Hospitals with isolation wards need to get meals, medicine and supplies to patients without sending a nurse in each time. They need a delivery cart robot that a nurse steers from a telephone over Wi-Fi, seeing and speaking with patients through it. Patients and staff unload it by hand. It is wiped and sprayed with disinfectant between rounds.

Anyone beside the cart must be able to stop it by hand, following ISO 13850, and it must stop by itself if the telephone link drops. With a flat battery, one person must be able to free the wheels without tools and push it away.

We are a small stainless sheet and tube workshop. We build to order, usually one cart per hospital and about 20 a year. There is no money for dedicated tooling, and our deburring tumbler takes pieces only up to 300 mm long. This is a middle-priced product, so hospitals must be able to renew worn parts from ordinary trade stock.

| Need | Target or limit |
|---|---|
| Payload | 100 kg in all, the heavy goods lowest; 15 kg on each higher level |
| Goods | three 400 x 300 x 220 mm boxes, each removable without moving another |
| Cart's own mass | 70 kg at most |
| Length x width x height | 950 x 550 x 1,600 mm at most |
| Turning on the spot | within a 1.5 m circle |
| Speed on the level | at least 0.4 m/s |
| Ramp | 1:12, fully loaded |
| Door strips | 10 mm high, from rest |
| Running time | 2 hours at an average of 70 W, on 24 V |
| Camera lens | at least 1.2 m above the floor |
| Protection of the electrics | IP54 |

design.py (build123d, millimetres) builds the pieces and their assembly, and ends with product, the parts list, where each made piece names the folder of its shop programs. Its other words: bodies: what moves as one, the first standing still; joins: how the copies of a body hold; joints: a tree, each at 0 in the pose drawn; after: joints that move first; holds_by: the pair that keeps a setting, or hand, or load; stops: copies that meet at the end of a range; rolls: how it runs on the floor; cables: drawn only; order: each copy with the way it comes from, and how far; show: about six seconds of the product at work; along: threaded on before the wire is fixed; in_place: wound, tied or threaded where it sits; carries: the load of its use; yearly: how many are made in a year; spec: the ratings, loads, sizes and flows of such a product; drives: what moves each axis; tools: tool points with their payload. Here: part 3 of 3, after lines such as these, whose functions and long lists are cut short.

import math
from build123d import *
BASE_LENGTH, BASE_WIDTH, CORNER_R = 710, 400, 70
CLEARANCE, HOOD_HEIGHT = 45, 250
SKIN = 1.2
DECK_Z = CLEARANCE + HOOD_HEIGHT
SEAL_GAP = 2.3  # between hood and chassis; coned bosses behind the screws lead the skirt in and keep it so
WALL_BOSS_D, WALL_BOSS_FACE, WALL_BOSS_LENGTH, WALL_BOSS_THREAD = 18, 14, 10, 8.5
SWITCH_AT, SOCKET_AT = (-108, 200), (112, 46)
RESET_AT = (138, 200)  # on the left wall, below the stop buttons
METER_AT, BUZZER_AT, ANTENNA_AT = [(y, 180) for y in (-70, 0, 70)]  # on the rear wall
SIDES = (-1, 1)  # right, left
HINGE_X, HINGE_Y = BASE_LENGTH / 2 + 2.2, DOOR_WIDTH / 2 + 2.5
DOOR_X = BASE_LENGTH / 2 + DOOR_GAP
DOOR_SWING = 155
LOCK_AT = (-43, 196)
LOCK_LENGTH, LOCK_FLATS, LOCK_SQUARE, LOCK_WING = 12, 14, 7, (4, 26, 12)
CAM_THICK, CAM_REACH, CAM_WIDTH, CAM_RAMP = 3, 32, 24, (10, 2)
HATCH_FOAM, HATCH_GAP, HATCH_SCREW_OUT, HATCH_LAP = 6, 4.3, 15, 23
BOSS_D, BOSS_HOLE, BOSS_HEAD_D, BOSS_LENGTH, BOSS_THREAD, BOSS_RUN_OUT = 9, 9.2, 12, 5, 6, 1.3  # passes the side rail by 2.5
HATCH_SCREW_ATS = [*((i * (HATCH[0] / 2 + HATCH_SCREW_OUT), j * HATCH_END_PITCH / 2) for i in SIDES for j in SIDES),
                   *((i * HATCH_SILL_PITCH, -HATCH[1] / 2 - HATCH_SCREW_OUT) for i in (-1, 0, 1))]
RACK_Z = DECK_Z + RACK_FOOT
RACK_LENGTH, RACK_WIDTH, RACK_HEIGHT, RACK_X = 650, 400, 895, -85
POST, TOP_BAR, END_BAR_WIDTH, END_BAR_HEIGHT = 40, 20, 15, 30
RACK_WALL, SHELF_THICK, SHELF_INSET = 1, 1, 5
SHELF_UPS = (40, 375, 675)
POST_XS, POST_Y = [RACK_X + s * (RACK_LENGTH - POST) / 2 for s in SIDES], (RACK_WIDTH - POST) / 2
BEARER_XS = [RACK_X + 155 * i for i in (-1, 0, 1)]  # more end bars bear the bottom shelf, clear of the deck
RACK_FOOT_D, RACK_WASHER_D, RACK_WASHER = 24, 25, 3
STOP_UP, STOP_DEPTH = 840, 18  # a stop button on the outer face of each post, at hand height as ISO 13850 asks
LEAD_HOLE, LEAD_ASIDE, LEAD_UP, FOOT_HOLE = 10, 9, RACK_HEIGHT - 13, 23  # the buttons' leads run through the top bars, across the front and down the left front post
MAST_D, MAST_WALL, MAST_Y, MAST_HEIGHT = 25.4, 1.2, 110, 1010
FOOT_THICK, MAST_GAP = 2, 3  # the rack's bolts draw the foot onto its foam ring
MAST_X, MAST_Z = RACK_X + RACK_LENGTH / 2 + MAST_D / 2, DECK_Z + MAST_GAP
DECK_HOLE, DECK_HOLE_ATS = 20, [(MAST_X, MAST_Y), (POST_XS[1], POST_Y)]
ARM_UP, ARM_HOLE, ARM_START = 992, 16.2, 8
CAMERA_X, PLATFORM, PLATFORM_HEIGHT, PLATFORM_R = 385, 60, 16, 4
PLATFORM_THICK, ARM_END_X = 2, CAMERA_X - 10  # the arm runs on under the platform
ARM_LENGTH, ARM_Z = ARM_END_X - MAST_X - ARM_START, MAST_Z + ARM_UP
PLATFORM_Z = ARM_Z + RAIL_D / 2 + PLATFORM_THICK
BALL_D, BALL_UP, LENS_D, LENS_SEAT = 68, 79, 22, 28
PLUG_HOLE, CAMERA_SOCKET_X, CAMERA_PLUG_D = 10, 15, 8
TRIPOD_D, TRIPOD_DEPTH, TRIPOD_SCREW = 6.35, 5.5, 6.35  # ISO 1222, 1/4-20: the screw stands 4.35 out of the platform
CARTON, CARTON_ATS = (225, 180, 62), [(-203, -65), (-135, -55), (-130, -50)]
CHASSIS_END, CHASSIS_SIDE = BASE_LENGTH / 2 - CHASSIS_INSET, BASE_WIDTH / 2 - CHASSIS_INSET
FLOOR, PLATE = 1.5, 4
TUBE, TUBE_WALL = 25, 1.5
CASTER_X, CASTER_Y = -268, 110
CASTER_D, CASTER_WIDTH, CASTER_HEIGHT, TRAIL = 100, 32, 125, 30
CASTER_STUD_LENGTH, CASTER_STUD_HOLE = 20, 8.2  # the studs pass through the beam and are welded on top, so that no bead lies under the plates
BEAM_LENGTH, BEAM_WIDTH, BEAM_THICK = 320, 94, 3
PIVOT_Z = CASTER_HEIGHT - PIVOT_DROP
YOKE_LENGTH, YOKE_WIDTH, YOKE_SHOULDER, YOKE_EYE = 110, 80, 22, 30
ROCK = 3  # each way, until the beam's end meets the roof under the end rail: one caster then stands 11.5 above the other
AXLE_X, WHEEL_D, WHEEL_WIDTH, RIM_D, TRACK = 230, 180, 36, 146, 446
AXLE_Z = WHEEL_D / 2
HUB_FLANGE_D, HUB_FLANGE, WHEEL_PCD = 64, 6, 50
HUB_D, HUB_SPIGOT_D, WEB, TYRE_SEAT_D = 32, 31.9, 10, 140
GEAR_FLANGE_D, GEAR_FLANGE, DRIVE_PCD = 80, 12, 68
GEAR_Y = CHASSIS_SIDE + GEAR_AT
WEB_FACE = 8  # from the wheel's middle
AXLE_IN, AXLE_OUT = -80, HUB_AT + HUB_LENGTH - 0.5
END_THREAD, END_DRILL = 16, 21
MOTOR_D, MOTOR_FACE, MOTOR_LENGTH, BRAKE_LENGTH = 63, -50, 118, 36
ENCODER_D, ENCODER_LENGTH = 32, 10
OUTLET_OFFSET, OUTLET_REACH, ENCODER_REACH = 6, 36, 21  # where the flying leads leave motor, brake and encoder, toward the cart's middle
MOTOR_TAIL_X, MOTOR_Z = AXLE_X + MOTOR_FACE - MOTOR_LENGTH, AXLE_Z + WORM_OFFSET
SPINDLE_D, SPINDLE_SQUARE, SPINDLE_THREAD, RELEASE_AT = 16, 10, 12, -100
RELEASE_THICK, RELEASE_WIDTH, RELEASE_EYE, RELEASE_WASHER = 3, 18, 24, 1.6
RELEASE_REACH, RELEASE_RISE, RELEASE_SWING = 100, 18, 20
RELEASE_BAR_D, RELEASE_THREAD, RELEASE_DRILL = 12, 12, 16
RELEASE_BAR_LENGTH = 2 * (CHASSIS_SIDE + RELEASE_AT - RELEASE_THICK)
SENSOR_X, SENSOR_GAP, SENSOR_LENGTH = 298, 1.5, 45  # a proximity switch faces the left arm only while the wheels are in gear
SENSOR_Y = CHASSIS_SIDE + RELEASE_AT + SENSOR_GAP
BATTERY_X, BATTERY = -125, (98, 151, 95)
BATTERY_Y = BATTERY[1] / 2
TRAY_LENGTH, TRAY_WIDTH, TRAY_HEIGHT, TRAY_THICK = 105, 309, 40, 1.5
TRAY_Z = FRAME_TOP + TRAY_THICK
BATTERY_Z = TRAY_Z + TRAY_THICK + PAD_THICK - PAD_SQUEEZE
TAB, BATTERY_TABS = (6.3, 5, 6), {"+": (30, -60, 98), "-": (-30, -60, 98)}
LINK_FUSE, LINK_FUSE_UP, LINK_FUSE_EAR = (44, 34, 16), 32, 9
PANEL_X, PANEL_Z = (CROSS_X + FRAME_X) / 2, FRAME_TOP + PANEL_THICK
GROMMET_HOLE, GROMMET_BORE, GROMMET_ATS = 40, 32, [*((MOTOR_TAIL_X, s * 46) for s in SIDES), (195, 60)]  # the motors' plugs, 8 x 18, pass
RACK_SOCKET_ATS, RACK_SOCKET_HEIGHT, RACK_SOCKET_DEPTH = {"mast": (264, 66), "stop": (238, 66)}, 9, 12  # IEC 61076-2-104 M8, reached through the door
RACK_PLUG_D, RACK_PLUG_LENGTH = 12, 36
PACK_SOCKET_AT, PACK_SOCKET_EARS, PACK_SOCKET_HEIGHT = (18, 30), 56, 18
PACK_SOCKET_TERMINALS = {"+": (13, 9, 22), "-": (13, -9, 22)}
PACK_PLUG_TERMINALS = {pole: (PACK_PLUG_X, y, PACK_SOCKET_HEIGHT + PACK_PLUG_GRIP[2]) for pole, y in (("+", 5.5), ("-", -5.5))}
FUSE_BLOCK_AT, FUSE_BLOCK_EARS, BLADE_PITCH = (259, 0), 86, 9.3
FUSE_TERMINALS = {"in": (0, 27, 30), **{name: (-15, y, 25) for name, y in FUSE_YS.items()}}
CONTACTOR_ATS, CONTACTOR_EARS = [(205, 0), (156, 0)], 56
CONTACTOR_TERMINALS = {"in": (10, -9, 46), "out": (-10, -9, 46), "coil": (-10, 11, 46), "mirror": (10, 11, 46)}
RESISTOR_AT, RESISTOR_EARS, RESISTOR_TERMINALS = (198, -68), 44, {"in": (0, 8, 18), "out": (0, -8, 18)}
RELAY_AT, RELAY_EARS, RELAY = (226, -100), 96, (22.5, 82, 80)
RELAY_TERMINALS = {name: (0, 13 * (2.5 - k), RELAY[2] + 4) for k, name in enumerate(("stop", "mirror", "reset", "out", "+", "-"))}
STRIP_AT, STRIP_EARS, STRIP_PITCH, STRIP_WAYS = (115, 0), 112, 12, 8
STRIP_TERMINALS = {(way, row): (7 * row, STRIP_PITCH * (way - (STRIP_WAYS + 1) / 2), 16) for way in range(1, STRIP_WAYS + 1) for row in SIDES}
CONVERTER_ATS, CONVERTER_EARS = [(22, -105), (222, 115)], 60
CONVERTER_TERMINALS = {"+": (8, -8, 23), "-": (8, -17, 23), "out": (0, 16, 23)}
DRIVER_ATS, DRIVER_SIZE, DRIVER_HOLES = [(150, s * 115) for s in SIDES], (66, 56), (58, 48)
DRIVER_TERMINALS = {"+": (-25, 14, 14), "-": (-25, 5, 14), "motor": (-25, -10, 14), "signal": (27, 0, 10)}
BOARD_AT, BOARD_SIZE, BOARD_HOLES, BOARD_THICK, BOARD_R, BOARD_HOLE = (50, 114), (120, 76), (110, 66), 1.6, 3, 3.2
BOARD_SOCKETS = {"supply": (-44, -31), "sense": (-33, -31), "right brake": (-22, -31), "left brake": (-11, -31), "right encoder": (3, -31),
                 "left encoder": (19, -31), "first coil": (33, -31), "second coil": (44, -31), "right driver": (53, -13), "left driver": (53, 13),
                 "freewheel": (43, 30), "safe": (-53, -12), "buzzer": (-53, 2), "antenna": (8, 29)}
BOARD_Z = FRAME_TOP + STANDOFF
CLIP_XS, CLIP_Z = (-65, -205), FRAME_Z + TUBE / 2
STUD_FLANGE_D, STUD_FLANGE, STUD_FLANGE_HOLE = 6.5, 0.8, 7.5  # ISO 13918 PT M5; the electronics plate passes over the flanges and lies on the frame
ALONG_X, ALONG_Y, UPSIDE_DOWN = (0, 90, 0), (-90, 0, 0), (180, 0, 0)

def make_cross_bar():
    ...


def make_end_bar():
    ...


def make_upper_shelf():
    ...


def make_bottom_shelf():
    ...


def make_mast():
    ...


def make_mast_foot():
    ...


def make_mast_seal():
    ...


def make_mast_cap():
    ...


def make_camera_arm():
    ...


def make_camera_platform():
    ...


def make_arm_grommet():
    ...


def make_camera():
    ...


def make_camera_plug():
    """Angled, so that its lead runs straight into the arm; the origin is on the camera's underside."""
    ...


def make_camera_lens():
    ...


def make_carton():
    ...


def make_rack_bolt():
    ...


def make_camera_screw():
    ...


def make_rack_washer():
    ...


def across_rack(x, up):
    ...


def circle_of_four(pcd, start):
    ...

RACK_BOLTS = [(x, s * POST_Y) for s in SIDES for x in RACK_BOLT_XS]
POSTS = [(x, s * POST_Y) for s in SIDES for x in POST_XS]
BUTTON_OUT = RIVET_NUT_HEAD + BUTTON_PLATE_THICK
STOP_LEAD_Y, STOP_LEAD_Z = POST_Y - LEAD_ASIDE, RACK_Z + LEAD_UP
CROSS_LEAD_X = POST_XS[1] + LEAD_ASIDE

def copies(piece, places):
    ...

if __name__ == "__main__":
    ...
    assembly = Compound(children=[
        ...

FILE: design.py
        *copies(make_cross_bar(), [across_rack(RACK_X - (RACK_LENGTH - TOP_BAR) / 2, up - POST / 2) for up in SHELF_UPS]),  # Cross bar
        across_rack(RACK_X + (RACK_LENGTH - TOP_BAR) / 2, RACK_HEIGHT - POST / 2) * make_cross_bar(),  # Cross bar-4
        Location((RACK_X, 0, RACK_Z + SHELF_UPS[0])) * make_bottom_shelf(),  # Bottom shelf-1
        *copies(make_upper_shelf(), [(RACK_X, 0, RACK_Z + up) for up in SHELF_UPS[1:]]),  # Upper shelf
        *copies(make_end_bar(), [across_rack(RACK_X + (RACK_LENGTH - END_BAR_WIDTH) / 2, up + SHELF_THICK + END_BAR_HEIGHT / 2) for up in SHELF_UPS]),  # End bar
        *copies(make_end_bar(), [across_rack(x, SHELF_UPS[0] - END_BAR_HEIGHT / 2) for x in BEARER_XS]),  # End bar
        *copies(make_rack_washer(), [(x, y, RACK_Z + POST + SHELF_THICK) for x, y in RACK_BOLTS]),  # Rack washer
        *copies(make_rack_bolt(), [(x, y, RACK_Z + POST + SHELF_THICK + RACK_WASHER) for x, y in RACK_BOLTS]),  # Rack bolt
        Location((MAST_X, MAST_Y, DECK_Z)) * make_mast_seal(),  # Mast seal-1
        Location((MAST_X, MAST_Y, MAST_Z)) * make_mast_foot(),  # Mast foot-1
        Location((MAST_X, MAST_Y, MAST_Z + FOOT_THICK)) * make_mast(),  # Mast-1
        Location((MAST_X, MAST_Y, MAST_Z + MAST_HEIGHT - SKIN)) * make_mast_cap(),  # Mast cap-1
        Location((MAST_X + ARM_START, MAST_Y, ARM_Z), ALONG_X) * make_camera_arm(),  # Camera arm-1
        Location((CAMERA_X, MAST_Y, PLATFORM_Z), UPSIDE_DOWN) * make_camera_platform(),  # Camera platform-1
        Location((ARM_END_X, MAST_Y, ARM_Z), ALONG_X) * make_arm_grommet(),  # Arm grommet-1
        Location((CAMERA_X, MAST_Y, PLATFORM_Z)) * make_camera(),  # Camera-1
        Location((CAMERA_X + LENS_SEAT, MAST_Y, PLATFORM_Z + BALL_UP), ALONG_X) * make_camera_lens(),  # Camera lens-1
        Location((CAMERA_X, MAST_Y, PLATFORM_Z - PLATFORM_THICK), UPSIDE_DOWN) * make_camera_screw(),  # Camera screw-1
        Location((CAMERA_X + CAMERA_SOCKET_X, MAST_Y, PLATFORM_Z)) * make_camera_plug(),  # Camera plug-1
        *copies(make_carton(), [(x, y, RACK_Z + up + SHELF_THICK) for (x, y), up in zip(CARTON_ATS, SHELF_UPS)]),  # Carton
    ])


# ---------------------------------------------------------------- product

def made(name, material="stainless steel 304", finish="stainless steel"):
    return {name: {"folder": name.lower().replace(" ", "_"), "material": material, "finish": finish}}


def bought(what, material="stainless steel 304", finish="stainless steel", **more):
    return {"bought": what, "material": material, "finish": finish, **more}

def thread(male, d, pitch, start, end):
    return {"male": male, "d": d, "pitch": pitch, "from": list(start), "to": list(end)}


def along_z(male, d, pitch, z_from, z_to):
    return [thread(male, d, pitch, (0, 0, z_from), (0, 0, z_to))]


def named(piece, first, last=None):
    return [f"{piece}-{k}" for k in range(first, (last or first) + 1)]


def of_side(n, piece, count=1):
    """The copies on the right (1) or left (2) side."""
    return named(piece, count * (n - 1) + 1, count * n)


def joined(firsts, seconds, how):
    return [[a, b, how] for a in firsts for b in seconds]


def put(names, way, travel):
    return {"put": [names] if isinstance(names, str) else names, "from": list(way), "travel": travel}


def group(name, first, *steps):
    return {"group": name, "steps": [{"put": [first] if isinstance(first, str) else first}, *steps]}


def lead(d, colour, *corners):
    """A cable along straight runs, bent at each corner to 3.4 diameters."""
    points = [Vector(p) for p in corners]
    ways = [(b - a).normalized() for a, b in zip(points, points[1:])]
    through = [(points[0], ways[0])]
    for corner, before, after in zip(points[1:], ways, ways[1:]):
        back = 3.4 * d * math.tan(math.radians(before.get_angle(after)) / 2)
        through += [(corner - before * back, before), (corner + after * back, after)]
    through.append((points[-1], ways[-1]))
    return {"d": d, "finish": f"{colour} plastic", "through": [["chassis", [round(v, 2) for v in p], [round(v, 4) for v in way]] for p, way in through]}


def jumper(d, colour, start, end, height, *via):
    """From one terminal up, across at this height over the electronics plate, and down to the other."""
    return lead(d, colour, start, *[(x, y, PANEL_Z + height) for x, y in (start[:2], *via, end[:2])], end)


def to_hood(d, colour, start, end, *via):
    """From a terminal up, and level to the plug on the back of a panel part."""
    return lead(d, colour, start, *[(x, y, end[2]) for x, y in (start[:2], *via)], end)


def to_rear(d, colour, start, end, lane, *via):
    """Off the plate's rear edge, along the left rail below the hatch, and up to the rear wall; lane is its height in the clips."""
    down, up, y, top = HARNESS_XS[0] - lane, HARNESS_XS[1] + lane, POST_Y - TUBE / 2 - 7, PANEL_Z + 44 + lane
    return lead(d, colour, start, (*start[:2], top), *[(down, across, top) for across in via], (down, y, top), (down, y, CLIP_Z + lane),
                (up, y, CLIP_Z + lane), (up, y, end[2]), (up, *end[1:]), end)


def from_drive(d, colour, side, offset, end, height):
    """A flying lead of motor or brake: inward, up through the plate's grommet, and down onto its socket on top."""
    x, y = MOTOR_TAIL_X + offset, side * GROMMET_ATS[1][1]
    return lead(d, colour, (x, side * (GEAR_Y - OUTLET_REACH), MOTOR_Z), (x, y, MOTOR_Z), (x, y, PANEL_Z + height), (*end[:2], PANEL_Z + height), end)


def from_encoder(side, end, height):
    """Inward, forward to the motor's grommet, up, and down onto the board."""
    tail, x, y = MOTOR_TAIL_X - BRAKE_LENGTH - ENCODER_LENGTH / 2, MOTOR_TAIL_X, side * (GROMMET_ATS[1][1] - 10)
    return lead(3, "green", (tail, side * (GEAR_Y - ENCODER_REACH), MOTOR_Z), (tail, y, MOTOR_Z), (x, y, MOTOR_Z), (x, y, PANEL_Z + height),
                (*end[:2], PANEL_Z + height), end)


def from_socket(d, colour, name, aside, end, height):
    """A rack socket's own lead: under the plate to the front grommet, up, and down onto its terminal."""
    at, up = RACK_SOCKET_ATS[name], (GROMMET_ATS[2][0], GROMMET_ATS[2][1] + aside)
    low = PANEL_Z - RACK_SOCKET_DEPTH - 22 - aside
    return lead(d, colour, (*at, PANEL_Z - RACK_SOCKET_DEPTH), (*at, low), (*up, low), (*up, PANEL_Z + height), (*end[:2], PANEL_Z + height), end)


def to_plug(hole, name, height):
    """From under a hole in the deck to the back of a rack lead's plug."""
    at = RACK_SOCKET_ATS[name]
    return [(*hole, PANEL_Z + height), (*at, PANEL_Z + height), (*at, PANEL_Z + RACK_SOCKET_HEIGHT + RACK_PLUG_LENGTH)]


def from_tab(colour, tab, way, end):
    """A battery lead: level out of its boot, forward (1) or back (-1), and down to its end."""
    x, y, z = tab
    return lead(4, colour, (x + way * TAB[0] / 2, y, z), *([(x + way * 40, y, z)] if y != end[1] else []), (*end[:2], z), end)


def from_button(side, x, up, *corners):
    """From the back of the stop button in this side's post at x."""
    z = RACK_Z + STOP_UP + up
    return [(x, side * (RACK_WIDTH / 2 + BUTTON_OUT - STOP_DEPTH), z), (x, side * STOP_LEAD_Y, z), *corners]


def terminals(places, at, z):
    return {name: (at[0] + x, at[1] + y, z + up) for name, (x, y, up) in places.items()}


def behind(way, at, depth, up=0):
    return (way * (BASE_LENGTH / 2 - depth), at[0], CLEARANCE + at[1] + up)


UP, DOWN, FRONT, REAR, LEFT, RIGHT = (0, 0, 1), (0, 0, -1), (1, 0, 0), (-1, 0, 0), (0, 1, 0), (0, -1, 0)
BOTH = ((1, -1, "right"), (2, 1, "left"))
GEARMOTOR = ("DC wheelchair gear motor 24 V 100 W, 2500 rpm, worm 50:1, IP54, with a 20 mm wheel shaft for 100 kg, freewheel clutch, "
             "thermal cut-out, spring-applied brake 12 V 6 W and two-channel Hall encoder 3.3 V, 16 pulses a turn")
CASTER = "stainless swivel castor 100 x 32, polyurethane tread, plate 100 x 80, 150 kg"
WHEEL = "solid rubber wheel 180 x 36 on an aluminium rim, 100 kg"
HINGE = "stainless continuous hinge 32 x 225, weld-on"
CAM_LOCK = "quarter-turn cam latch 16 mm with wing knob"
POST_NAMES = ["Right rear post-1", "Right front post-1", "Left rear post-1", "Left front post-1"]
POST_FEET = [*named("Post cap", 1, 3), "Post foot-1"]
GEAR_CASES = {1: "Right gear case-1", 2: "Left gear case-1"}
RACK_LEADS = (("Stop", 4), ("Mast", 3))  # by their poles, neither plug fits the other's socket

PACK_SOCKET, PACK_PLUG = (terminals(places, PACK_SOCKET_AT, PANEL_Z) for places in (PACK_SOCKET_TERMINALS, PACK_PLUG_TERMINALS))
FUSES = terminals(FUSE_TERMINALS, FUSE_BLOCK_AT, PANEL_Z)
FIRST_CONTACTOR, SECOND_CONTACTOR = (terminals(CONTACTOR_TERMINALS, at, PANEL_Z) for at in CONTACTOR_ATS)
RESISTOR = terminals(RESISTOR_TERMINALS, RESISTOR_AT, PANEL_Z)
SAFETY = terminals(RELAY_TERMINALS, RELAY_AT, PANEL_Z)
STRIP = terminals(STRIP_TERMINALS, STRIP_AT, PANEL_Z)
LOGIC_SUPPLY, CAMERA_SUPPLY = (terminals(CONVERTER_TERMINALS, at, PANEL_Z) for at in CONVERTER_ATS)
RIGHT_DRIVER, LEFT_DRIVER = (terminals(DRIVER_TERMINALS, at, BOARD_Z) for at in DRIVER_ATS)
BOARD = terminals({name: (x, y, BOARD_THICK) for name, (x, y) in BOARD_SOCKETS.items()}, BOARD_AT, BOARD_Z)
RIGHT_BATTERY, LEFT_BATTERY = (terminals({pole: (s * x, s * y, z) for pole, (x, y, z) in BATTERY_TABS.items()}, (BATTERY_X, s * BATTERY_Y), BATTERY_Z) for s in SIDES)
LINK = [(BATTERY_X - (TRAY_LENGTH + LINK_FUSE[2]) / 2, y, TRAY_Z + LINK_FUSE_UP + LINK_FUSE_EAR + LINK_FUSE[1]) for _, y, _ in (RIGHT_BATTERY["+"], LEFT_BATTERY["-"])]
HARNESS_XS = (-28, -240)  # where the rear wall's leads join and leave the rail
DROP_X = 316  # the charge leads go down between frame and front wall
EDGE_Y = 155  # the freewheel switch's lead runs along the plate's left lip


def drive_steps(n, side):
    out, inward = (0, side, 0), (0, -side, 0)
    gearmotor = [GEAR_CASES[n], f"Output shaft-{n}", f"Clutch spindle-{n}", f"Motor-{n}", f"Motor brake-{n}", f"Motor encoder-{n}"]
    return [{"put": gearmotor, "path": [[0, -75 * side, 0], [0, 0, 280]]},
            put(of_side(n, "Motor screw", 4), out, 30),
            put(f"Wheel key-{n}", (-side, 0, 0), 15),
            *(put(f"{piece}-{n}", inward, 20) for piece in ("Release arm", "Release washer", "Release screw"))]


def ladder_steps(n, name):
    rear, front = POST_NAMES[2 * n - 2:2 * n]
    return group(f"{name} ladder", rear,
                 put([*of_side(n, "Bottom bar"), *of_side(n, "Shelf bar", 2), *of_side(n, "Top bar"), *of_side(n, "Guard rail", 3)], FRONT, 30),
                 put(front, FRONT, 30),
                 put([*POST_FEET[2 * n - 2:2 * n], *of_side(n, "Bolt sleeve", 2)], DOWN, 50),
                 put(of_side(n, "Rack foot", 2), DOWN, 20))


def let_down(name, hole, aside):
    """A lead's plug comes down its tube and through the deck, and a hand at the door takes it to its socket."""
    x, y = RACK_SOCKET_ATS[name]
    return {"put": [f"{name.capitalize()} plug-1"], "path": [[0, 0, 40], [hole[0] - x, hole[1] - y, 0], [0, 0, 150], [0, aside, 100], [0, 0, 900]]}


product = {
    "name": "Ward delivery cart robot",
    "yearly": 20,
    "pieces": {
        **{name: entry for piece in (
            "Floor pan", "Caster bridge", "Drive plate", "Bridge spine", "Side rail", "End rail", "Cross member", "Upright", "Upright cap",
            "Corner flange", "Bridge flange", "Tray guide", "Battery tray", "Release arm", "Front wall", "Rear wall", "Deck", "Door", "Door frame",
            "Post cap", "Bottom bar", "Shelf bar", "Top bar", "Guard rail", "Bolt sleeve", "Cross bar", "Bottom shelf", "Upper shelf", "End bar",
            "Left rear post", "Left front post", "Right rear post", "Right front post", "Post foot", "Button plate", "Pivot yoke", "Caster beam", "Pivot tube", "Switch bracket",
            "Hatch cover", "Rack foot", "Mast foot", "Mast", "Camera arm", "Camera platform") for name, entry in made(piece).items()},
        "Release bar": {**made("Release bar")["Release bar"], "threads": [
            thread(False, 6, 1, (0, 0, s * RELEASE_BAR_LENGTH / 2), (0, 0, s * (RELEASE_BAR_LENGTH / 2 - RELEASE_THREAD))) for s in SIDES]},
        "Hatch boss": {**made("Hatch boss")["Hatch boss"], "threads": along_z(False, 5, 0.8, HATCH_GAP, HATCH_GAP - BOSS_THREAD)},
        "Wall boss": {**made("Wall boss")["Wall boss"], "threads": along_z(False, 5, 0.8, SEAL_GAP, SEAL_GAP - WALL_BOSS_THREAD)},
        **made("Wheel hub", "aluminium 6061-T6", "aluminium"),
        **made("Electronics plate", "aluminium 5052-H32", "aluminium"),
        **made("Controller board", "FR4", "green plastic"),
        **made("Battery pad", "foam", "black rubber"),
        **made("Button gasket", "foam", "black rubber"),
        **made("Door gasket", "foam", "black rubber"),
        **made("Foot seal", "foam", "black rubber"),
        **made("Hatch gasket", "foam", "black rubber"),
        **made("Mast seal", "foam", "black rubber"),

        **{name: bought(GEARMOTOR, "aluminium A380", "aluminium", grams=1300, threads=[
            thread(False, 6, 1, (x, y, -PLATE), (x, y, -PLATE - GEAR_FLANGE)) for x, y in circle_of_four(DRIVE_PCD, 45)])
           for name in ("Right gear case", "Left gear case")},
        "Output shaft": bought(GEARMOTOR, "steel C45", "steel", grams=630, threads=along_z(False, 8, 1.25, AXLE_OUT, AXLE_OUT - END_THREAD)),
        "Clutch spindle": bought(GEARMOTOR, "steel C45", "steel", grams=30,
                                 threads=along_z(False, 6, 1, 0.2 - RELEASE_THICK, 0.2 - RELEASE_THICK + SPINDLE_THREAD)),
        "Motor": bought(GEARMOTOR, "mild steel S235", "black paint", grams=1400),
        "Motor brake": bought(GEARMOTOR, "mild steel S235", "dark grey paint", grams=400),
        "Motor encoder": bought(GEARMOTOR, "PA6", "black plastic", grams=20),
        "Wheel key": bought("parallel key DIN 6885 A 6 x 6 x 16"),
        "Wheel rim": bought(WHEEL, "aluminium A356", "#5f6168 paint", grams=480, threads=[
            thread(False, 6, 1, (x, y, WEB_FACE), (x, y, WEB_FACE - WEB)) for x, y in circle_of_four(WHEEL_PCD, 45)]),
        "Tyre": bought(WHEEL, "rubber NR", "black rubber", grams=390),
        "Caster plate": bought(CASTER, grams=240),
        "Caster fork": bought(CASTER, grams=260),
        "Caster wheel": bought(CASTER, "PA6", "#26262a plastic", grams=180),
        "Pivot bush": bought("dry-running polymer flanged bush ISO 3547, 12 x 14 x 12, 80 MPa", "PA6-GF30", "dark grey plastic"),
        "Pivot screw": bought("shoulder screw ISO 7379 12 x 110, M10", threads=along_z(True, 10, 1.5, -YOKE_LENGTH, -YOKE_LENGTH - 16)),

        "Hinge fixed leaf": bought(HINGE),
        "Hinge door leaf": bought(HINGE),
        "Lock body": bought(CAM_LOCK, finish="chrome", threads=along_z(True, 16, 1, 0, 0.2 - LOCK_LENGTH)),
        "Lock plug": bought(CAM_LOCK, finish="chrome", threads=along_z(False, 4, 0.7, 0.2 - LOCK_LENGTH - CAM_THICK, 9.2 - LOCK_LENGTH - CAM_THICK)),
        "Lock cam": bought("cranked lock cam 32 mm, 7 mm square"),
        "Hood seal": bought("self-adhesive lip seal strip 9 x 6, slip-coated, for gaps of 1.2 to 5, 2.4 m", "rubber EPDM", "black rubber"),
        "Post plug": bought("push-in end cap for 40 x 40 x 1 tube, with a stainless face", "TPE"),
        "Mast cap": bought("push-in end cap for 25.4 x 1.2 tube, with a stainless face", "TPE"),

        "Battery": bought("sealed lead-acid battery 12 V 12 Ah", "ABS", "#2a2a2d plastic", grams=3600),
        "Battery strap": bought("hook-and-loop webbing strap 25 x 450", "fabric", "black fabric"),
        "Terminal boot": bought("6.3 mm receptacle in an insulating boot", "TPE", "black rubber"),
        "Battery fuse": bought("blade fuse 32 V 40 A in a sealed in-line holder", "PA6", "black plastic", grams=40),
        "Battery socket": bought("keyed 2-pole battery socket 45 A, shrouded, with screw terminals", "PA6", "yellow plastic", grams=35),
        "Battery plug": bought("keyed 2-pole battery plug 45 A, shrouded", "PA6", "yellow plastic", grams=15),
        "Fuse block": bought("3-way blade fuse block 32 V 60 A", "PA6", "black plastic", grams=85),
        "Drive fuse": bought("blade fuse 32 V 30 A", "PA6", "green plastic", grams=2),
        "Branch fuse": bought("blade fuse 32 V 5 A", "PA6", "orange plastic", grams=2),
        "Contactor": bought("DC contactor 24 V 60 A with mirror contact, coil 12 V 2 W", "PBT-GF30", "black plastic", grams=110),
        "Precharge resistor": bought("aluminium-housed resistor 33 ohm 25 W", "aluminium 6063-T6", "aluminium", grams=15),
        "Safety relay": bought("safety relay 24 V 2 W, two channels, cross-short detection, monitored reset and feedback loop, contacts 6 A, with screw lugs",
                               "PA6", "yellow plastic", grams=160),
        "Freewheel switch": bought("inductive proximity switch M12 x 1, range 4 mm, PNP normally open, 10-30 V, IP67", finish="chrome", grams=25,
                                   threads=along_z(True, 12, 1, 0, SENSOR_LENGTH - 6)),
        **{f"{name} socket": bought(f"keyed {poles}-pole M8 panel socket 4 A, with its lead", "zinc", "chrome", grams=10, threads=[
            *along_z(True, 12, 1.5, 0, -RACK_SOCKET_DEPTH), *along_z(False, 8, 1, RACK_SOCKET_HEIGHT, RACK_SOCKET_HEIGHT - 7)]) for name, poles in RACK_LEADS},
        **{f"{name} plug": bought(f"keyed {poles}-pole M8 plug 4 A, with screw terminals and cord grip", "PA6", "black plastic", grams=10,
                                  threads=along_z(True, 8, 1, 0, -6)) for name, poles in RACK_LEADS},
        "Terminal strip": bought("8-way barrier terminal strip 45 A, ways 1-2, 3-6 and 7-8 bridged", "PBT-GF30", "dark grey plastic", grams=110),
        "Logic converter": bought("DC-DC converter 24 V to 12 V 3 A", "aluminium A380", "aluminium", grams=60),
        "Camera converter": bought("DC-DC converter 24 V to 5 V 3 A", "aluminium A380", "aluminium", grams=60),
        "Motor driver": bought("H-bridge motor driver module 6-40 V 20 A, with current output and limit input of 50 mV an ampere", "FR4", "#27408b plastic", grams=60),
        "Main switch": bought("latching push switch 22 mm 36 V 5 A IP65, with plug", finish="chrome", grams=35, threads=along_z(True, 22, 1, 0, -18)),
        "Reset button": bought("momentary push button 22 mm, normally open, 24 V 2 A IP65, with plug", finish="chrome", grams=30, threads=along_z(True, 22, 1, 0, -18)),
        "Stop button": bought("emergency stop button 22 mm, short body, keyed, latching, two normally closed contacts, 24 V 3 A IP65, with plug", "PA6", "red plastic",
                              grams=30, threads=along_z(True, 22, 1, 0, -10)),
        "Voltmeter": bought("panel voltmeter 22 mm 5-60 V IP65, with plug", "PC", "black plastic", grams=20, threads=along_z(True, 22, 1, 0, -16)),
        "Buzzer": bought("panel buzzer 22 mm 12 V 20 mA IP65, with plug", "PC", "black plastic", grams=20, threads=along_z(True, 22, 1, 0, -16)),
        "Charge socket": bought("3-pole charge socket 16 mm 5 A, keyed, with cap", "zinc", "chrome", grams=16, threads=along_z(True, 16, 1, 0, -9)),
        "Antenna": bought("puck antenna 2.4 GHz IP67, M12 stud", "ABS", "black plastic", grams=35, threads=along_z(True, 12, 1.5, 0, -14)),
        "Camera": bought("Wi-Fi camera 5 V 5 W with microphone and speaker", "ABS", "white plastic", grams=200,
                         threads=along_z(False, TRIPOD_D, 1.27, 0, TRIPOD_DEPTH)),
        "Camera lens": bought("Wi-Fi camera 5 V 5 W with microphone and speaker", "PC", "black plastic", grams=3),
        "Vent plug": bought("labyrinth vent plug M20 x 1.5, IP54", "PA6", "grey plastic", threads=along_z(True, 20, 1.5, 0, -8)),
        "Camera plug": bought("angled DC plug 8 mm, moulded on its lead", "TPE", "white plastic"),
        "Grommet": bought("cable grommet 40 x 32 x 2", "rubber EPDM", "black rubber"),
        "Post grommet": bought("cable grommet 10 x 7 x 1", "rubber EPDM", "black rubber"),
        "Deck grommet": bought("cable grommet 20 x 16 x 1.2", "rubber EPDM", "black rubber"),
        "Arm grommet": bought("split cable bush 13 x 3.6, for a tube end", "rubber EPDM", "black rubber"),
        "Cable clip": bought("self-adhesive cable saddle 20 x 10", "PA6", "white plastic"),
        "Carton": bought("carton of ward supplies", "card", "#16307c paint", grams=300, prop=True),

        # The screws of drives, wheels, lock and rack go in with medium threadlocker; clinch parts are of the hardened grade for stainless sheet.
        **{name: bought(size) for name, size in {
            "Wall screw": "ISO7380 M5x10", "Motor screw": "ISO7380 M6x16", "Wheel screw": "ISO7380 M6x16", "Rack bolt": "ISO7380 M8x60",
            "Unit screw": "ISO7045 M4x10", "Cam screw": "ISO7045 M4x8", "Board screw": "ISO7045 M3x6", "Caster nut": "ISO7040 M8",
            "Axle screw": "ISO4017 M8x16", "Release screw": "ISO7380 M6x12", "Release washer": "large washer ISO 7093 M6",
            "Axle washer": "large washer ISO 7093 M8", "Hatch screw": "ISO7380 M5x6", "Clinch nut M4": "CLINCH M4",
            "Standoff": "STANDOFF M3x10", "Clinch stud": "STUD M5x12", "Plate screw": "ISO7380 M5x16", "Wall washer": "thick washer DIN 7349 M5",
            "Pivot washer": "ISO7089 M10", "Pivot nut": "ISO7040 M10"}.items()},
        "Rack washer": bought("bonded sealing washer M8, 25 x 3"),
        "Rivet nut": bought("closed-end rivet nut M5, flat head 10 x 1.3", threads=along_z(False, 5, 0.8, -5, -14)),
        "Weld nut": bought("weld nut DIN 929 M8", threads=along_z(False, 8, 1.25, 6.5, -0.9)),
        "Weld stud": bought("weld stud ISO 13918 PT M5 x 12", threads=along_z(True, 5, 0.8, STUD_FLANGE, 12)),
        "Stud nut": bought("flanged lock nut DIN 6926 M5", threads=along_z(False, 5, 0.8, 0, 4.7)),
        "Caster stud": bought("stud bolt DIN 976-1 M8 x 20", threads=along_z(True, 8, 1.25, -BEAM_THICK, -CASTER_STUD_LENGTH)),
        "Switch nut": bought("thin nut M12 x 1", threads=along_z(False, 12, 1, 0, 4)),
        "Camera screw": bought("button head screw 1/4-20 x 1/4", threads=along_z(True, TRIPOD_D, 1.27, 0, -TRIPOD_SCREW)),
        "Panel nut M22": bought("panel nut M22 x 1", threads=along_z(False, 22, 1, 0, 3)),
        "Panel nut M20": bought("panel nut M20 x 1.5", "PA6", "grey plastic", threads=along_z(False, 20, 1.5, 0, 4)),
        "Panel nut M16": bought("panel nut M16 x 1", threads=along_z(False, 16, 1, 0, 3)),
        "Panel nut M12": bought("panel nut M12 x 1.5", threads=along_z(False, 12, 1.5, 0, 4)),
    },
    "bodies": {
        "chassis": ["Floor pan-1"],
        **{f"{name} wheel": [copy for piece, count in (
            ("Output shaft", 1), ("Wheel key", 1), ("Wheel hub", 1), ("Wheel rim", 1), ("Tyre", 1), ("Wheel screw", 4),
            ("Axle washer", 1), ("Axle screw", 1)) for copy in of_side(n, piece, count)] for n, _, name in BOTH},
        "caster beam": ["Caster beam-1", "Pivot tube-1", *named("Pivot bush", 1, 2), *named("Caster plate", 1, 2), *named("Caster stud", 1, 8),
                        *named("Caster nut", 1, 8)],
        **{f"{name} fork": of_side(n, "Caster fork") for n, _, name in BOTH},
        **{f"{name} caster wheel": of_side(n, "Caster wheel") for n, _, name in BOTH},
        "door": ["Door-1", "Hinge door leaf-1", "Lock body-1", "Panel nut M16-2"],
        "lock": ["Lock plug-1", "Lock cam-1", "Cam screw-1"],
        "freewheel": [*named("Clutch spindle", 1, 2), *named("Release arm", 1, 2), "Release bar-1", *named("Release washer", 1, 2), *named("Release screw", 1, 4)],
    },
    # Welds are TIG, ground flush on hood and rack; door frame, hinge and weld nuts are resistance-welded, and the frame's studs stud-welded.
    # The uprights' caps and the rack's feet are welded while bolted to the same template; the frame's studs are shot through another.
    # The casters' studs are plug-welded from above, 2 deep, and ground flush, as the beam's top is its stop.
    # Weld metal also fills the bend reliefs of the floor, and flange sealant lies under each gear case's flange
    "joins": [
        *joined(["Floor pan-1"], ["Caster bridge-1", "Bridge flange-1", "Switch bracket-1", *named("Drive plate", 1, 2), *named("Corner flange", 1, 2),
                                  *named("Wall boss", 1, 8)], "weld"),
        *joined(["Caster bridge-1"], ["Bridge flange-1", "Pivot yoke-1", "Bridge spine-1", "End rail-1", *named("Side rail", 1, 2)], "weld"),
        ["Bridge spine-1", "End rail-1", "weld"],
        *joined(["Caster beam-1"], ["Pivot tube-1", *named("Caster stud", 1, 8)], "weld"),
        *joined(named("Pivot bush", 1, 2), ["Pivot tube-1"], "press"),
        *joined(named("Side rail", 1, 2), [*named("End rail", 1, 2), "Cross member-1", "Tray guide-1"], "weld"),
        *joined(["Cross member-1"], named("Weld stud", 1, 2), "weld"),
        *joined(["End rail-2"], named("Weld stud", 3, 4), "weld"),
        *[[f"Upright-{k}", f"Upright cap-{k}", "weld"] for k in range(1, 5)],
        *[[f"Weld nut-{k}", f"Upright cap-{k}", "weld"] for k in range(1, 5)],
        ["Clinch stud-1", "Battery tray-1", "press"],
        *joined(named("Clinch nut M4", 19, 20), ["Tray guide-1"], "press"),
        # A rivet nut is pulled up into a bulge behind its sheet
        *[[rivet_nut, post, "crimp"] for n, post in enumerate(POST_NAMES, 1) for rivet_nut in of_side(n, "Rivet nut", 2)],
        *[join for n, _, _ in BOTH for join in (
            *joined(of_side(n, "Side rail"), [*of_side(n, "Drive plate"), *of_side(n, "Upright", 2)], "weld"),
            *joined(of_side(n, "Drive plate"), of_side(n, "Corner flange"), "weld"),
            *joined(POST_NAMES[2 * n - 2:2 * n], [*of_side(n, "Bottom bar"), *of_side(n, "Shelf bar", 2), *of_side(n, "Top bar"), *of_side(n, "Guard rail", 3)], "weld"),
            *joined(of_side(n, "Bottom bar"), [*of_side(n, "Bolt sleeve", 2), *of_side(n, "Rack foot", 2), *named("End bar", 4, 6), "Bottom shelf-1"], "weld"),
            *joined([POST_NAMES[2 * n - 2]], named("Cross bar", 1, 3), "weld"),
            *joined([POST_NAMES[2 * n - 1]], [*named("End bar", 1, 3), "Cross bar-4"], "weld"),
            *([bar, shelf, "weld"] for bar, shelf in zip(of_side(n, "Shelf bar", 2), named("Upper shelf", 1, 2))))],
        *[[post, cap, "weld"] for post, cap in zip(POST_NAMES, POST_FEET)],
        *[[shelf, f"{bar}-{k}", "weld"] for k, shelf in enumerate(["Bottom shelf-1", *named("Upper shelf", 1, 2)], 1) for bar in ("Cross bar", "End bar")],
        *joined(["Bottom shelf-1"], named("End bar", 4, 6), "weld"),
        *joined(["Mast-1"], ["Mast foot-1", "Camera arm-1", *named("End bar", 1, 3), "Cross bar-4"], "weld"),
        ["Camera arm-1", "Camera platform-1", "weld"],
        ["Mast cap-1", "Mast-1", "press"],
        *[[plug, post, "press"] for plug, post in zip(named("Post plug", 1, 4), POST_NAMES)],
        ["Arm grommet-1", "Camera arm-1", "press"],
        *joined(["Front wall-1"], ["Rear wall-1", "Deck-1", "Door frame-1", "Hinge fixed leaf-1", *named("Hatch boss", 1, len(HATCH_SCREW_ATS))], "weld"),
        ["Rear wall-1", "Deck-1", "weld"],
        ["Door-1", "Hinge door leaf-1", "weld"],
        *joined(["Door gasket-1", "Hatch gasket-1"], ["Front wall-1"], "glue"),
        *joined(["Hood seal-1"], ["Floor pan-1", "Bridge flange-1", *named("Drive plate", 1, 2), *named("Corner flange", 1, 2)], "glue"),
        *[[pad, post, "glue"] for pad, post in zip(named("Button gasket", 1, 4), POST_NAMES)],
        *[[seal, f"Bottom bar-{n}", "glue"] for n, _, _ in BOTH for seal in of_side(n, "Foot seal", 2)],
        ["Foot seal-5", "Post foot-1", "glue"],
        ["Mast seal-1", "Deck-1", "glue"],
        ["Battery pad-1", "Battery tray-1", "glue"],
        *[[f"Battery strap-{n}", held, "tie"] for n, _, _ in BOTH for held in ("Battery tray-1", f"Battery-{n}")],
        *joined(named("Cable clip", 1, 2), ["Side rail-2"], "glue"),
        *joined([*named("Clinch nut M4", 1, 18), *named("Standoff", 1, 12)], ["Electronics plate-1"], "press"),
        # Spring contacts grip fuses, plugs and tabs, and a hand pulls them
        *joined(["Drive fuse-1", *named("Branch fuse", 1, 2)], ["Fuse block-1"], "press"),
        ["Battery plug-1", "Battery socket-1", "press"],
        ["Camera plug-1", "Camera-1", "press"],
        *[[boot, f"Battery-{n}", "press"] for n, _, _ in BOTH for boot in of_side(n, "Terminal boot", 2)],
        *[[f"Carton-{k}", shelf, "rests"] for k, shelf in enumerate(["Bottom shelf-1", *named("Upper shelf", 1, 2)], 1)],
    ],
    "joints": [
        *[{"name": f"{name} wheel", "type": "hinge", "on": "chassis", "moves": f"{name} wheel", "at": [AXLE_X, s * TRACK / 2, AXLE_Z], "axis": LEFT}
          for _, s, name in BOTH],
        {"name": "caster beam", "type": "hinge", "on": "chassis", "moves": "caster beam", "at": [CASTER_X, 0, PIVOT_Z], "axis": FRONT, "range": [-ROCK, ROCK]},
        *[{"name": f"{name} swivel", "type": "hinge", "on": "caster beam", "moves": f"{name} fork", "at": [CASTER_X, s * CASTER_Y, CASTER_HEIGHT - 14], "axis": UP}
          for _, s, name in BOTH],
        *[{"name": f"{name} caster wheel", "type": "hinge", "on": f"{name} fork", "moves": f"{name} caster wheel",
           "at": [CASTER_X - TRAIL, s * CASTER_Y, CASTER_D / 2], "axis": LEFT} for _, s, name in BOTH],
        {"name": "door", "type": "hinge", "on": "chassis", "moves": "door", "at": [HINGE_X, HINGE_Y, CLEARANCE + HOOD_HEIGHT / 2], "axis": UP,
         "range": [0, DOOR_SWING], "after": {"lock": 90}, "holds_by": ["Lock cam-1", "Door frame-1"]},
        {"name": "lock", "type": "hinge", "on": "door", "moves": "lock", "at": [DOOR_X, LOCK_AT[0], CLEARANCE + LOCK_AT[1]], "axis": FRONT,
         "range": [0, 90], "holds_by": ["Lock body-1", "Lock plug-1"]},
        {"name": "freewheel", "type": "hinge", "on": "chassis", "moves": "freewheel", "at": [AXLE_X, -CHASSIS_SIDE - RELEASE_AT, AXLE_Z], "axis": RIGHT,
         "range": [0, RELEASE_SWING], "holds_by": ["Right gear case-1", "Clutch spindle-1"]},
    ],
    "stops": [{"joint": "caster beam", "at": s * ROCK, "between": ["Caster beam-1", "Caster bridge-1"]} for s in SIDES],
    # 0.38 N m at 2500 rpm through 50:1 at 55%: 10 N m at 50 rpm, 0.47 m/s; 0.7 V from the board limits each driver to 14 A, which gives 25 N m.
    "drives": [{"joint": f"{name} wheel", "by": [GEAR_CASES[n], f"Output shaft-{n}"], "rated": 10, "peak": 25, "speed": 300, "brake": True} for n, _, name in BOTH],
    "rolls": {"along": FRONT, "wheels": [[f"{name} {joint}", f"{piece}-{n}"] for joint, piece in (("wheel", "Tyre"), ("caster wheel", "Caster wheel")) for n, _, name in BOTH]},
    "tools": [{"on": "Bottom shelf-1", "at": [RACK_X, 0, RACK_Z + SHELF_UPS[0] + SHELF_THICK], "payload_kg": 100}],
    # 100 kg in all, of which 15 kg at most on each upper shelf
    "carries": [{"on": ["Bottom shelf-1"], "newtons": 980}, {"on": ["Upper shelf-1"], "newtons": 150}, {"on": ["Upper shelf-2"], "newtons": 150}],
    # Rails
    #   Battery, 24 V 12 Ah: two batteries with a 40 A fuse in their link, and a plug that parts them from the cart; plus goes to the fuse block,
    #     minus to ways 3-6 of the terminal strip, which all rails share; 4 mm2. Neither pole touches the frame, and no mains comes on board.
    #   Drive, 24 V 28 A peak: 30 A fuse, two contactors in series, ways 1-2 (4 mm2), then 2.5 mm2 to each driver. The first contactor closes
    #     0.5 s ahead and charges the drivers' capacitors through 33 ohms across the second, with 0.8 A at most.
    #   Control, 24 V 1.4 A: 5 A fuse, main switch, ways 7-8, both converters, the safety relay and the voltmeter; 0.75 mm2.
    #   Logic, 12 V 1.6 A: logic converter to the controller board, which makes its own 3.3 V.
    #   Camera, 5 V 1 A: camera converter, mast socket and plug, then the mast and its arm. The lead's bare end goes along the arm and out at the
    #     mast's open top, gets its plug there, and is let down.
    #   Charge, 28.8 V 3 A from a charger off the cart: socket, 5 A fuse, battery. The charger's plug joins the third pin to minus, which holds
    #     the gate of the first contactor's transistor low: the drive rail stays dead while it is in.
    # Loads
    #   Each motor, 5.5 A, 14 A peak: its own 20 A driver by its flying lead, 2 x 1.5 mm2, plugged on top of the plate. Five cores join driver and
    #     board: ground, PWM, direction, limit and current. The board stops both after 2 s over 5.5 A (275 mV); the cut-out in each motor backs
    #     it up. One core from ways 7-8 tells it the battery's voltage.
    #   Each encoder, 3.3 V 10 mA: four cores to the board, which holds each wheel's speed by it; 3200 counts a wheel turn, 0.18 mm each.
    #   Each brake, 0.5 A, each contactor's coil, 0.17 A, and the buzzer: transistor outputs of the board, by two cores each.
    #   Stop buttons: two channels, each through one contact of all four buttons, by four cores and the stop plug to the safety relay, which finds
    #     a short between the channels or across one. Its doubled contact is the only feed of both contactors and both brakes, and gates the PWM.
    #     It closes again only when the reset button is pressed and let go while both contactors' mirror contacts show them open.
    #   Freewheel switch, 12 V 10 mA: three cores to the board. With the bar lifted or the lead broken, gates there hold PWM and drive rail off,
    #     the buzzer sounds and the telephone shows a warning.
    #   Antenna: coaxial lead from the U.FL socket on the board's Wi-Fi module. The cart has no fan.
    # Leads are drawn taut, without their plugs, lugs and service loops
    "cables": [
        from_tab("red", RIGHT_BATTERY["+"], -1, LINK[0]),
        from_tab("red", LEFT_BATTERY["-"], -1, LINK[1]),
        from_tab("red", LEFT_BATTERY["+"], 1, PACK_PLUG["+"]),
        from_tab("black", RIGHT_BATTERY["-"], 1, PACK_PLUG["-"]),
        jumper(4, "red", PACK_SOCKET["+"], FUSES["in"], 80),
        jumper(4, "black", PACK_SOCKET["-"], STRIP[3, -1], 42),
        jumper(4, "red", FUSES["drive"], FIRST_CONTACTOR["in"], 62),
        jumper(4, "red", FIRST_CONTACTOR["out"], SECOND_CONTACTOR["in"], 62),
        jumper(4, "red", SECOND_CONTACTOR["out"], STRIP[2, 1], 70),
        jumper(3, "red", FIRST_CONTACTOR["out"], RESISTOR["in"], 58),
        jumper(3, "red", SECOND_CONTACTOR["out"], RESISTOR["out"], 58),
        jumper(3, "red", STRIP[1, 1], RIGHT_DRIVER["+"], 34),
        jumper(3, "black", STRIP[3, 1], RIGHT_DRIVER["-"], 34, (140, -40), (140, -88)),
        jumper(3, "red", STRIP[2, -1], LEFT_DRIVER["+"], 72),
        jumper(3, "black", STRIP[6, 1], LEFT_DRIVER["-"], 68, (145, 35)),
        *[from_drive(6, "black", s, OUTLET_OFFSET, driver["motor"], 44) for s, driver in zip(SIDES, (RIGHT_DRIVER, LEFT_DRIVER))],
        *[from_drive(3, "grey", s, -OUTLET_OFFSET, BOARD[f"{name} brake"], 32 - 4 * s) for _, s, name in BOTH],
        from_encoder(-1, BOARD["right encoder"], 58),
        from_encoder(1, BOARD["left encoder"], 26),
        jumper(3, "grey", BOARD["first coil"], FIRST_CONTACTOR["coil"], 58),
        jumper(3, "grey", BOARD["second coil"], SECOND_CONTACTOR["coil"], 64),
        jumper(2, "red", STRIP[7, 1], SAFETY["+"], 100),
        jumper(2, "black", STRIP[5, -1], SAFETY["-"], 94),
        jumper(3, "yellow", SAFETY["out"], BOARD["safe"], 106),
        jumper(2, "yellow", SAFETY["mirror"], FIRST_CONTACTOR["mirror"], 94, (215, -60)),
        jumper(2, "yellow", FIRST_CONTACTOR["mirror"], SECOND_CONTACTOR["mirror"], 66),
        jumper(2, "yellow", SECOND_CONTACTOR["mirror"], SAFETY["mirror"], 97),
        lead(3, "blue", SAFETY["reset"], *[(x, y, PANEL_Z + 112) for x, y in (SAFETY["reset"][:2], (RESET_AT[0], 140))],
             *[(RESET_AT[0], y, CLEARANCE + RESET_AT[1]) for y in (140, BASE_WIDTH / 2 - 34)]),
        from_socket(4, "yellow", "stop", -6, SAFETY["stop"], 104),
        from_socket(3, "white", "mast", 6, CAMERA_SUPPLY["out"], 50),
        lead(3, "orange", *[(x, y, AXLE_Z) for x, y in ((SENSOR_X, SENSOR_Y + SENSOR_LENGTH), (SENSOR_X, EDGE_Y), (DROP_X + 6, EDGE_Y))],
             *[(x, y, PANEL_Z + 26) for x, y in ((DROP_X + 6, EDGE_Y), (120, EDGE_Y), BOARD["freewheel"][:2])], BOARD["freewheel"]),
        jumper(3, "blue", BOARD["right driver"], RIGHT_DRIVER["signal"], 30, (180, 40), (180, -60)),
        jumper(3, "blue", BOARD["left driver"], LEFT_DRIVER["signal"], 30, (125, 140)),
        jumper(3, "grey", LOGIC_SUPPLY["out"], BOARD["supply"], 36, (-8, -10), (-8, 55)),
        jumper(2, "red", STRIP[8, -1], BOARD["sense"], 54),
        jumper(2, "red", STRIP[7, -1], LOGIC_SUPPLY["+"], 32, (40, -15)),
        jumper(2, "black", STRIP[4, -1], LOGIC_SUPPLY["-"], 32, (85, -75)),
        jumper(2, "red", STRIP[8, 1], CAMERA_SUPPLY["+"], 38),
        jumper(2, "black", STRIP[5, 1], CAMERA_SUPPLY["-"], 43, (132, 14), (132, 42), (190, 80)),
        to_hood(2, "red", FUSES["control"], behind(1, SWITCH_AT, 34, -4), (290, SWITCH_AT[0])),
        to_hood(2, "red", STRIP[7, 1], behind(1, SWITCH_AT, 34, 4), (180, 26), (180, -26), (245, -40), (290, SWITCH_AT[0])),
        *[lead(4, "yellow", *from_button(s, POST_XS[0], 3, *[(x, s * STOP_LEAD_Y, STOP_LEAD_Z) for x in POST_XS]), *reversed(from_button(s, POST_XS[1], 3)))
          for s in SIDES],
        lead(4, "yellow", *from_button(-1, CROSS_LEAD_X, 0, *[(CROSS_LEAD_X, s * STOP_LEAD_Y, STOP_LEAD_Z) for s in SIDES]),
             *reversed(from_button(1, CROSS_LEAD_X, 0))),
        lead(4, "yellow", *from_button(1, POST_XS[1], -3, (POST_XS[1], STOP_LEAD_Y, RACK_Z + 160), (*POSTS[3], RACK_Z + 60)), *to_plug(POSTS[3], "stop", 75)),
        to_rear(3, "grey", BOARD["buzzer"], behind(-1, BUZZER_AT, 36), -4, BOARD["buzzer"][1]),
        to_rear(2, "black", BOARD["antenna"], behind(-1, ANTENNA_AT, 14), -7, BOARD["antenna"][1]),
        to_rear(2, "red", STRIP[8, -1], behind(-1, METER_AT, 36, -3), 4, 70),
        to_rear(2, "black", STRIP[6, -1], behind(-1, METER_AT, 36, 3), 7, 66),

        *[lead(2, colour, start, *[(x, y, PANEL_Z + height) for x, y in (start[:2], *via, (DROP_X, SOCKET_AT[0] + aside))],
               (DROP_X, SOCKET_AT[0] + aside, CLEARANCE + SOCKET_AT[1]), behind(1, (SOCKET_AT[0] + aside, SOCKET_AT[1]), 14))
          for colour, start, via, height, aside in (("red", FUSES["charge"], [(244, 46), (290, 46)], 42, -4), ("black", STRIP[4, 1], [(180, 2), (225, 50), (285, 52)], 54, 0),
                                                    ("white", BOARD["sense"], [(200, 88)], 60, 4))],
        lead(3, "white", (CAMERA_X + CAMERA_SOCKET_X - CAMERA_PLUG_D, MAST_Y, ARM_Z), (MAST_X, MAST_Y, ARM_Z), *to_plug(DECK_HOLE_ATS[0], "mast", 75)),
    ],
    "order": [
        {"put": ["Floor pan-1"]},
        *[put(of_side(n, "Wall boss", 4), (0, s, 0), 20) for n, s, _ in BOTH],
        put("Switch bracket-1", UP, 40),
        group("bridge", "Caster bridge-1", put("Pivot yoke-1", DOWN, 60), put("Bridge flange-1", UP, 60)),
        put("@bridge", UP, 50),
        put(named("Drive plate", 1, 2), UP, 50),
        put(named("Corner flange", 1, 2), UP, 120),
        *[group(f"upright {k}", f"Upright cap-{k}", put(f"Weld nut-{k}", DOWN, 15), put(f"Upright-{k}", DOWN, 20)) for k in range(1, 5)],
        group("guide", "Tray guide-1", put(named("Clinch nut M4", 19, 20), RIGHT, 15)),
        group("frame", "Side rail-1", put([*named("End rail", 1, 2), "Cross member-1"], LEFT, 40), put("Side rail-2", LEFT, 40),
              *[put(f"@upright {k}", UP, 20) for k in range(1, 5)], put(named("Weld stud", 1, 4), UP, 20), put("@guide", UP, 30)),
        put("@frame", UP, 60),
        put("Bridge spine-1", UP, 40),
        group("beam", "Caster beam-1", put("Pivot tube-1", REAR, 110), put(named("Caster stud", 1, 8), DOWN, 40),
              put("Pivot bush-1", REAR, 20), put("Pivot bush-2", FRONT, 20),
              *[put([f"Caster plate-{n}", f"Caster fork-{n}", f"Caster wheel-{n}"], DOWN, 50) for n, _, _ in BOTH], put(named("Caster nut", 1, 8), DOWN, 80)),
        put("@beam", DOWN, 100),
        put("Pivot screw-1", REAR, 140),
        put("Pivot washer-1", FRONT, 18),
        put("Pivot nut-1", FRONT, 16),
        group("switch", "Freewheel switch-1", put("Switch nut-2", RIGHT, 30)),
        put("@switch", LEFT, 25),
        put("Switch nut-1", RIGHT, 25),
        *[step for n, side, _ in BOTH for step in drive_steps(n, side)],
        put("Release bar-1", UP, 100),
        put("Release screw-3", RIGHT, 20),
        put("Release screw-4", LEFT, 20),
        group("electronics", "Electronics plate-1",
              put([*named("Clinch nut M4", 1, 18), *named("Standoff", 1, 12)], DOWN, 15),
              put([*named("Grommet", 1, 3), "Stop socket-1", "Mast socket-1"], UP, 15),
              put(named("Panel nut M12", 2, 3), DOWN, 20),
              put(["Battery socket-1", "Fuse block-1", "Terminal strip-1", "Logic converter-1", "Camera converter-1", "Controller board-1",
                   "Safety relay-1", "Precharge resistor-1", *named("Contactor", 1, 2), *named("Motor driver", 1, 2)], UP, 30),
              put([*named("Unit screw", 1, 18), *named("Board screw", 1, 12)], UP, 60)),
        put("@electronics", UP, 140),
        put(named("Stud nut", 1, 4), UP, 60),
        put(named("Cable clip", 1, 2), RIGHT, 20),
        put(["Drive fuse-1", *named("Branch fuse", 1, 2)], UP, 30),
        group("hinged door", "Door-1", put(["Hinge door leaf-1", "Hinge fixed leaf-1"], REAR, 20)),
        group("hood", "Front wall-1", put("Door frame-1", REAR, 30), put(named("Hatch boss", 1, len(HATCH_SCREW_ATS)), LEFT, 20),
              put("Rear wall-1", REAR, 30), put("Deck-1", UP, 30), put("@hinged door", FRONT, 30),
              put("Hatch gasket-1", LEFT, 20), put("Door gasket-1", RIGHT, 180), put(["Mast seal-1", *named("Deck grommet", 1, 2)], UP, 20),
              put("Reset button-1", LEFT, 50), put("Panel nut M22-4", RIGHT, 50),
              put(["Lock body-1", "Lock plug-1"], FRONT, 30), put("Panel nut M16-2", REAR, 30), put("Lock cam-1", REAR, 20), put("Cam screw-1", REAR, 20),
              put(["Main switch-1", "Charge socket-1"], FRONT, 50), put(["Panel nut M22-1", "Panel nut M16-1"], REAR, 50),
              put(["Voltmeter-1", "Buzzer-1", "Antenna-1"], REAR, 50), put([*named("Panel nut M22", 2, 3), "Panel nut M12-1"], FRONT, 50),
              put(named("Vent plug", 1, 2), REAR, 20), put(named("Panel nut M20", 1, 2), FRONT, 50)),
        {"put": ["Hood seal-1"], "in_place": "wound"},  # off its roll, round the chassis' rim
        put("@hood", UP, 280),
        *[put(of_side(n, piece, 4), (0, s, 0), 20) for n, s, _ in BOTH for piece in ("Wall washer", "Wall screw")],
        *[step for n, s, name in BOTH for step in (
            group(f"{name} wheel", f"Wheel hub-{n}", put([f"Wheel rim-{n}", f"Tyre-{n}"], (0, -s, 0), 40), put(of_side(n, "Wheel screw", 4), (0, s, 0), 25)),
            *(put(part, (0, s, 0), 40) for part in (f"@{name} wheel", f"Axle washer-{n}", f"Axle screw-{n}")))],
        *[ladder_steps(n, name) for n, _, name in BOTH],
        group("mast", "Mast foot-1", put("Mast-1", UP, 20), put("Camera arm-1", FRONT, 20), put("Camera platform-1", UP, 20)),
        group("rack", "@right ladder", put([*named("Cross bar", 1, 4), *named("End bar", 4, 6)], LEFT, 30),
              put(["Bottom shelf-1", *named("Upper shelf", 1, 2)], LEFT, 400),
              put(named("End bar", 1, 3), UP, 40), put("@left ladder", LEFT, 60), put("@mast", FRONT, 60),
              *[{"put": [f"Post grommet-{k}" for k in ks], "path": [inward, [0, 0, 30]]} for ks, inward in (
                  ((1, 3), [-10, 0, 0]), ((2, 4), [10, 0, 0]), ((5,), [0, -10, 0]), ((6,), [0, 10, 0]))],
              put(named("Foot seal", 1, 5), DOWN, 20),
              *[put(of_side(n, piece, count), (0, s, 0), 20) for n, s, _ in BOTH for piece, count in (("Rivet nut", 4), ("Button gasket", 2))]),
        put("@rack", UP, 50),
        put(named("Rack washer", 1, 4), UP, 20),
        put(named("Rack bolt", 1, 4), UP, 65),
        let_down("mast", DECK_HOLE_ATS[0], 0),
        let_down("stop", DECK_HOLE_ATS[1], -LEAD_ASIDE),
        *[step for k, s in enumerate((-1, -1, 1, 1), 1) for step in (
            group(f"button {k}", f"Button plate-{k}", put(f"Stop button-{k}", (0, s, 0), 30), put(f"Panel nut M22-{4 + k}", (0, -s, 0), 30)),
            put(f"@button {k}", (0, s, 0), 30))],
        *[put(of_side(n, "Plate screw", 4), (0, s, 0), 20) for n, s, _ in BOTH],
        put("Arm grommet-1", FRONT, 60),
        put(["Camera-1", "Camera lens-1"], UP, 30),
        put("Camera screw-1", DOWN, 30),
        put("Camera plug-1", DOWN, 30),
        put(["Mast cap-1", *named("Post plug", 1, 4)], UP, 20),
        group("battery pack", "Battery tray-1", put("Clinch stud-1", FRONT, 20), put("Battery fuse-1", REAR, 20), put("Stud nut-5", REAR, 20),
              put("Battery pad-1", UP, 50), *[put(battery, UP, 50) for battery in named("Battery", 1, 2)],
              {"put": named("Battery strap", 1, 2), "in_place": "threaded"}, put(named("Terminal boot", 1, 4), UP, 15)),
        put("@battery pack", LEFT, BASE_WIDTH),
        put(named("Unit screw", 19, 20), LEFT, 70),
        {"put": ["Battery plug-1"], "path": [[0, 0, 50], [0, BASE_WIDTH / 2, 0]]},
        put("Hatch cover-1", LEFT, 20),
        put(named("Hatch screw", 1, len(HATCH_SCREW_ATS)), LEFT, 20),
        put(named("Carton", 1, 3), REAR, 420),
    ],
    "show": [
        {"move": {"roll": 700}, "seconds": 2},
        {"move": {"roll": 640, "right swivel": 180, "left swivel": -180}, "seconds": 0.8},
        {"move": {"roll": 0}, "seconds": 1.8},
        {"move": {"lock": 90}, "seconds": 0.4},
        {"move": {"door": 100}, "seconds": 0.8},
        {"move": {"freewheel": RELEASE_SWING}, "seconds": 0.5},
    ],
    "spec": {"grams": 55000, "volts": 24, "watts": 70, "run_hours": 2, "ip": 54},
}
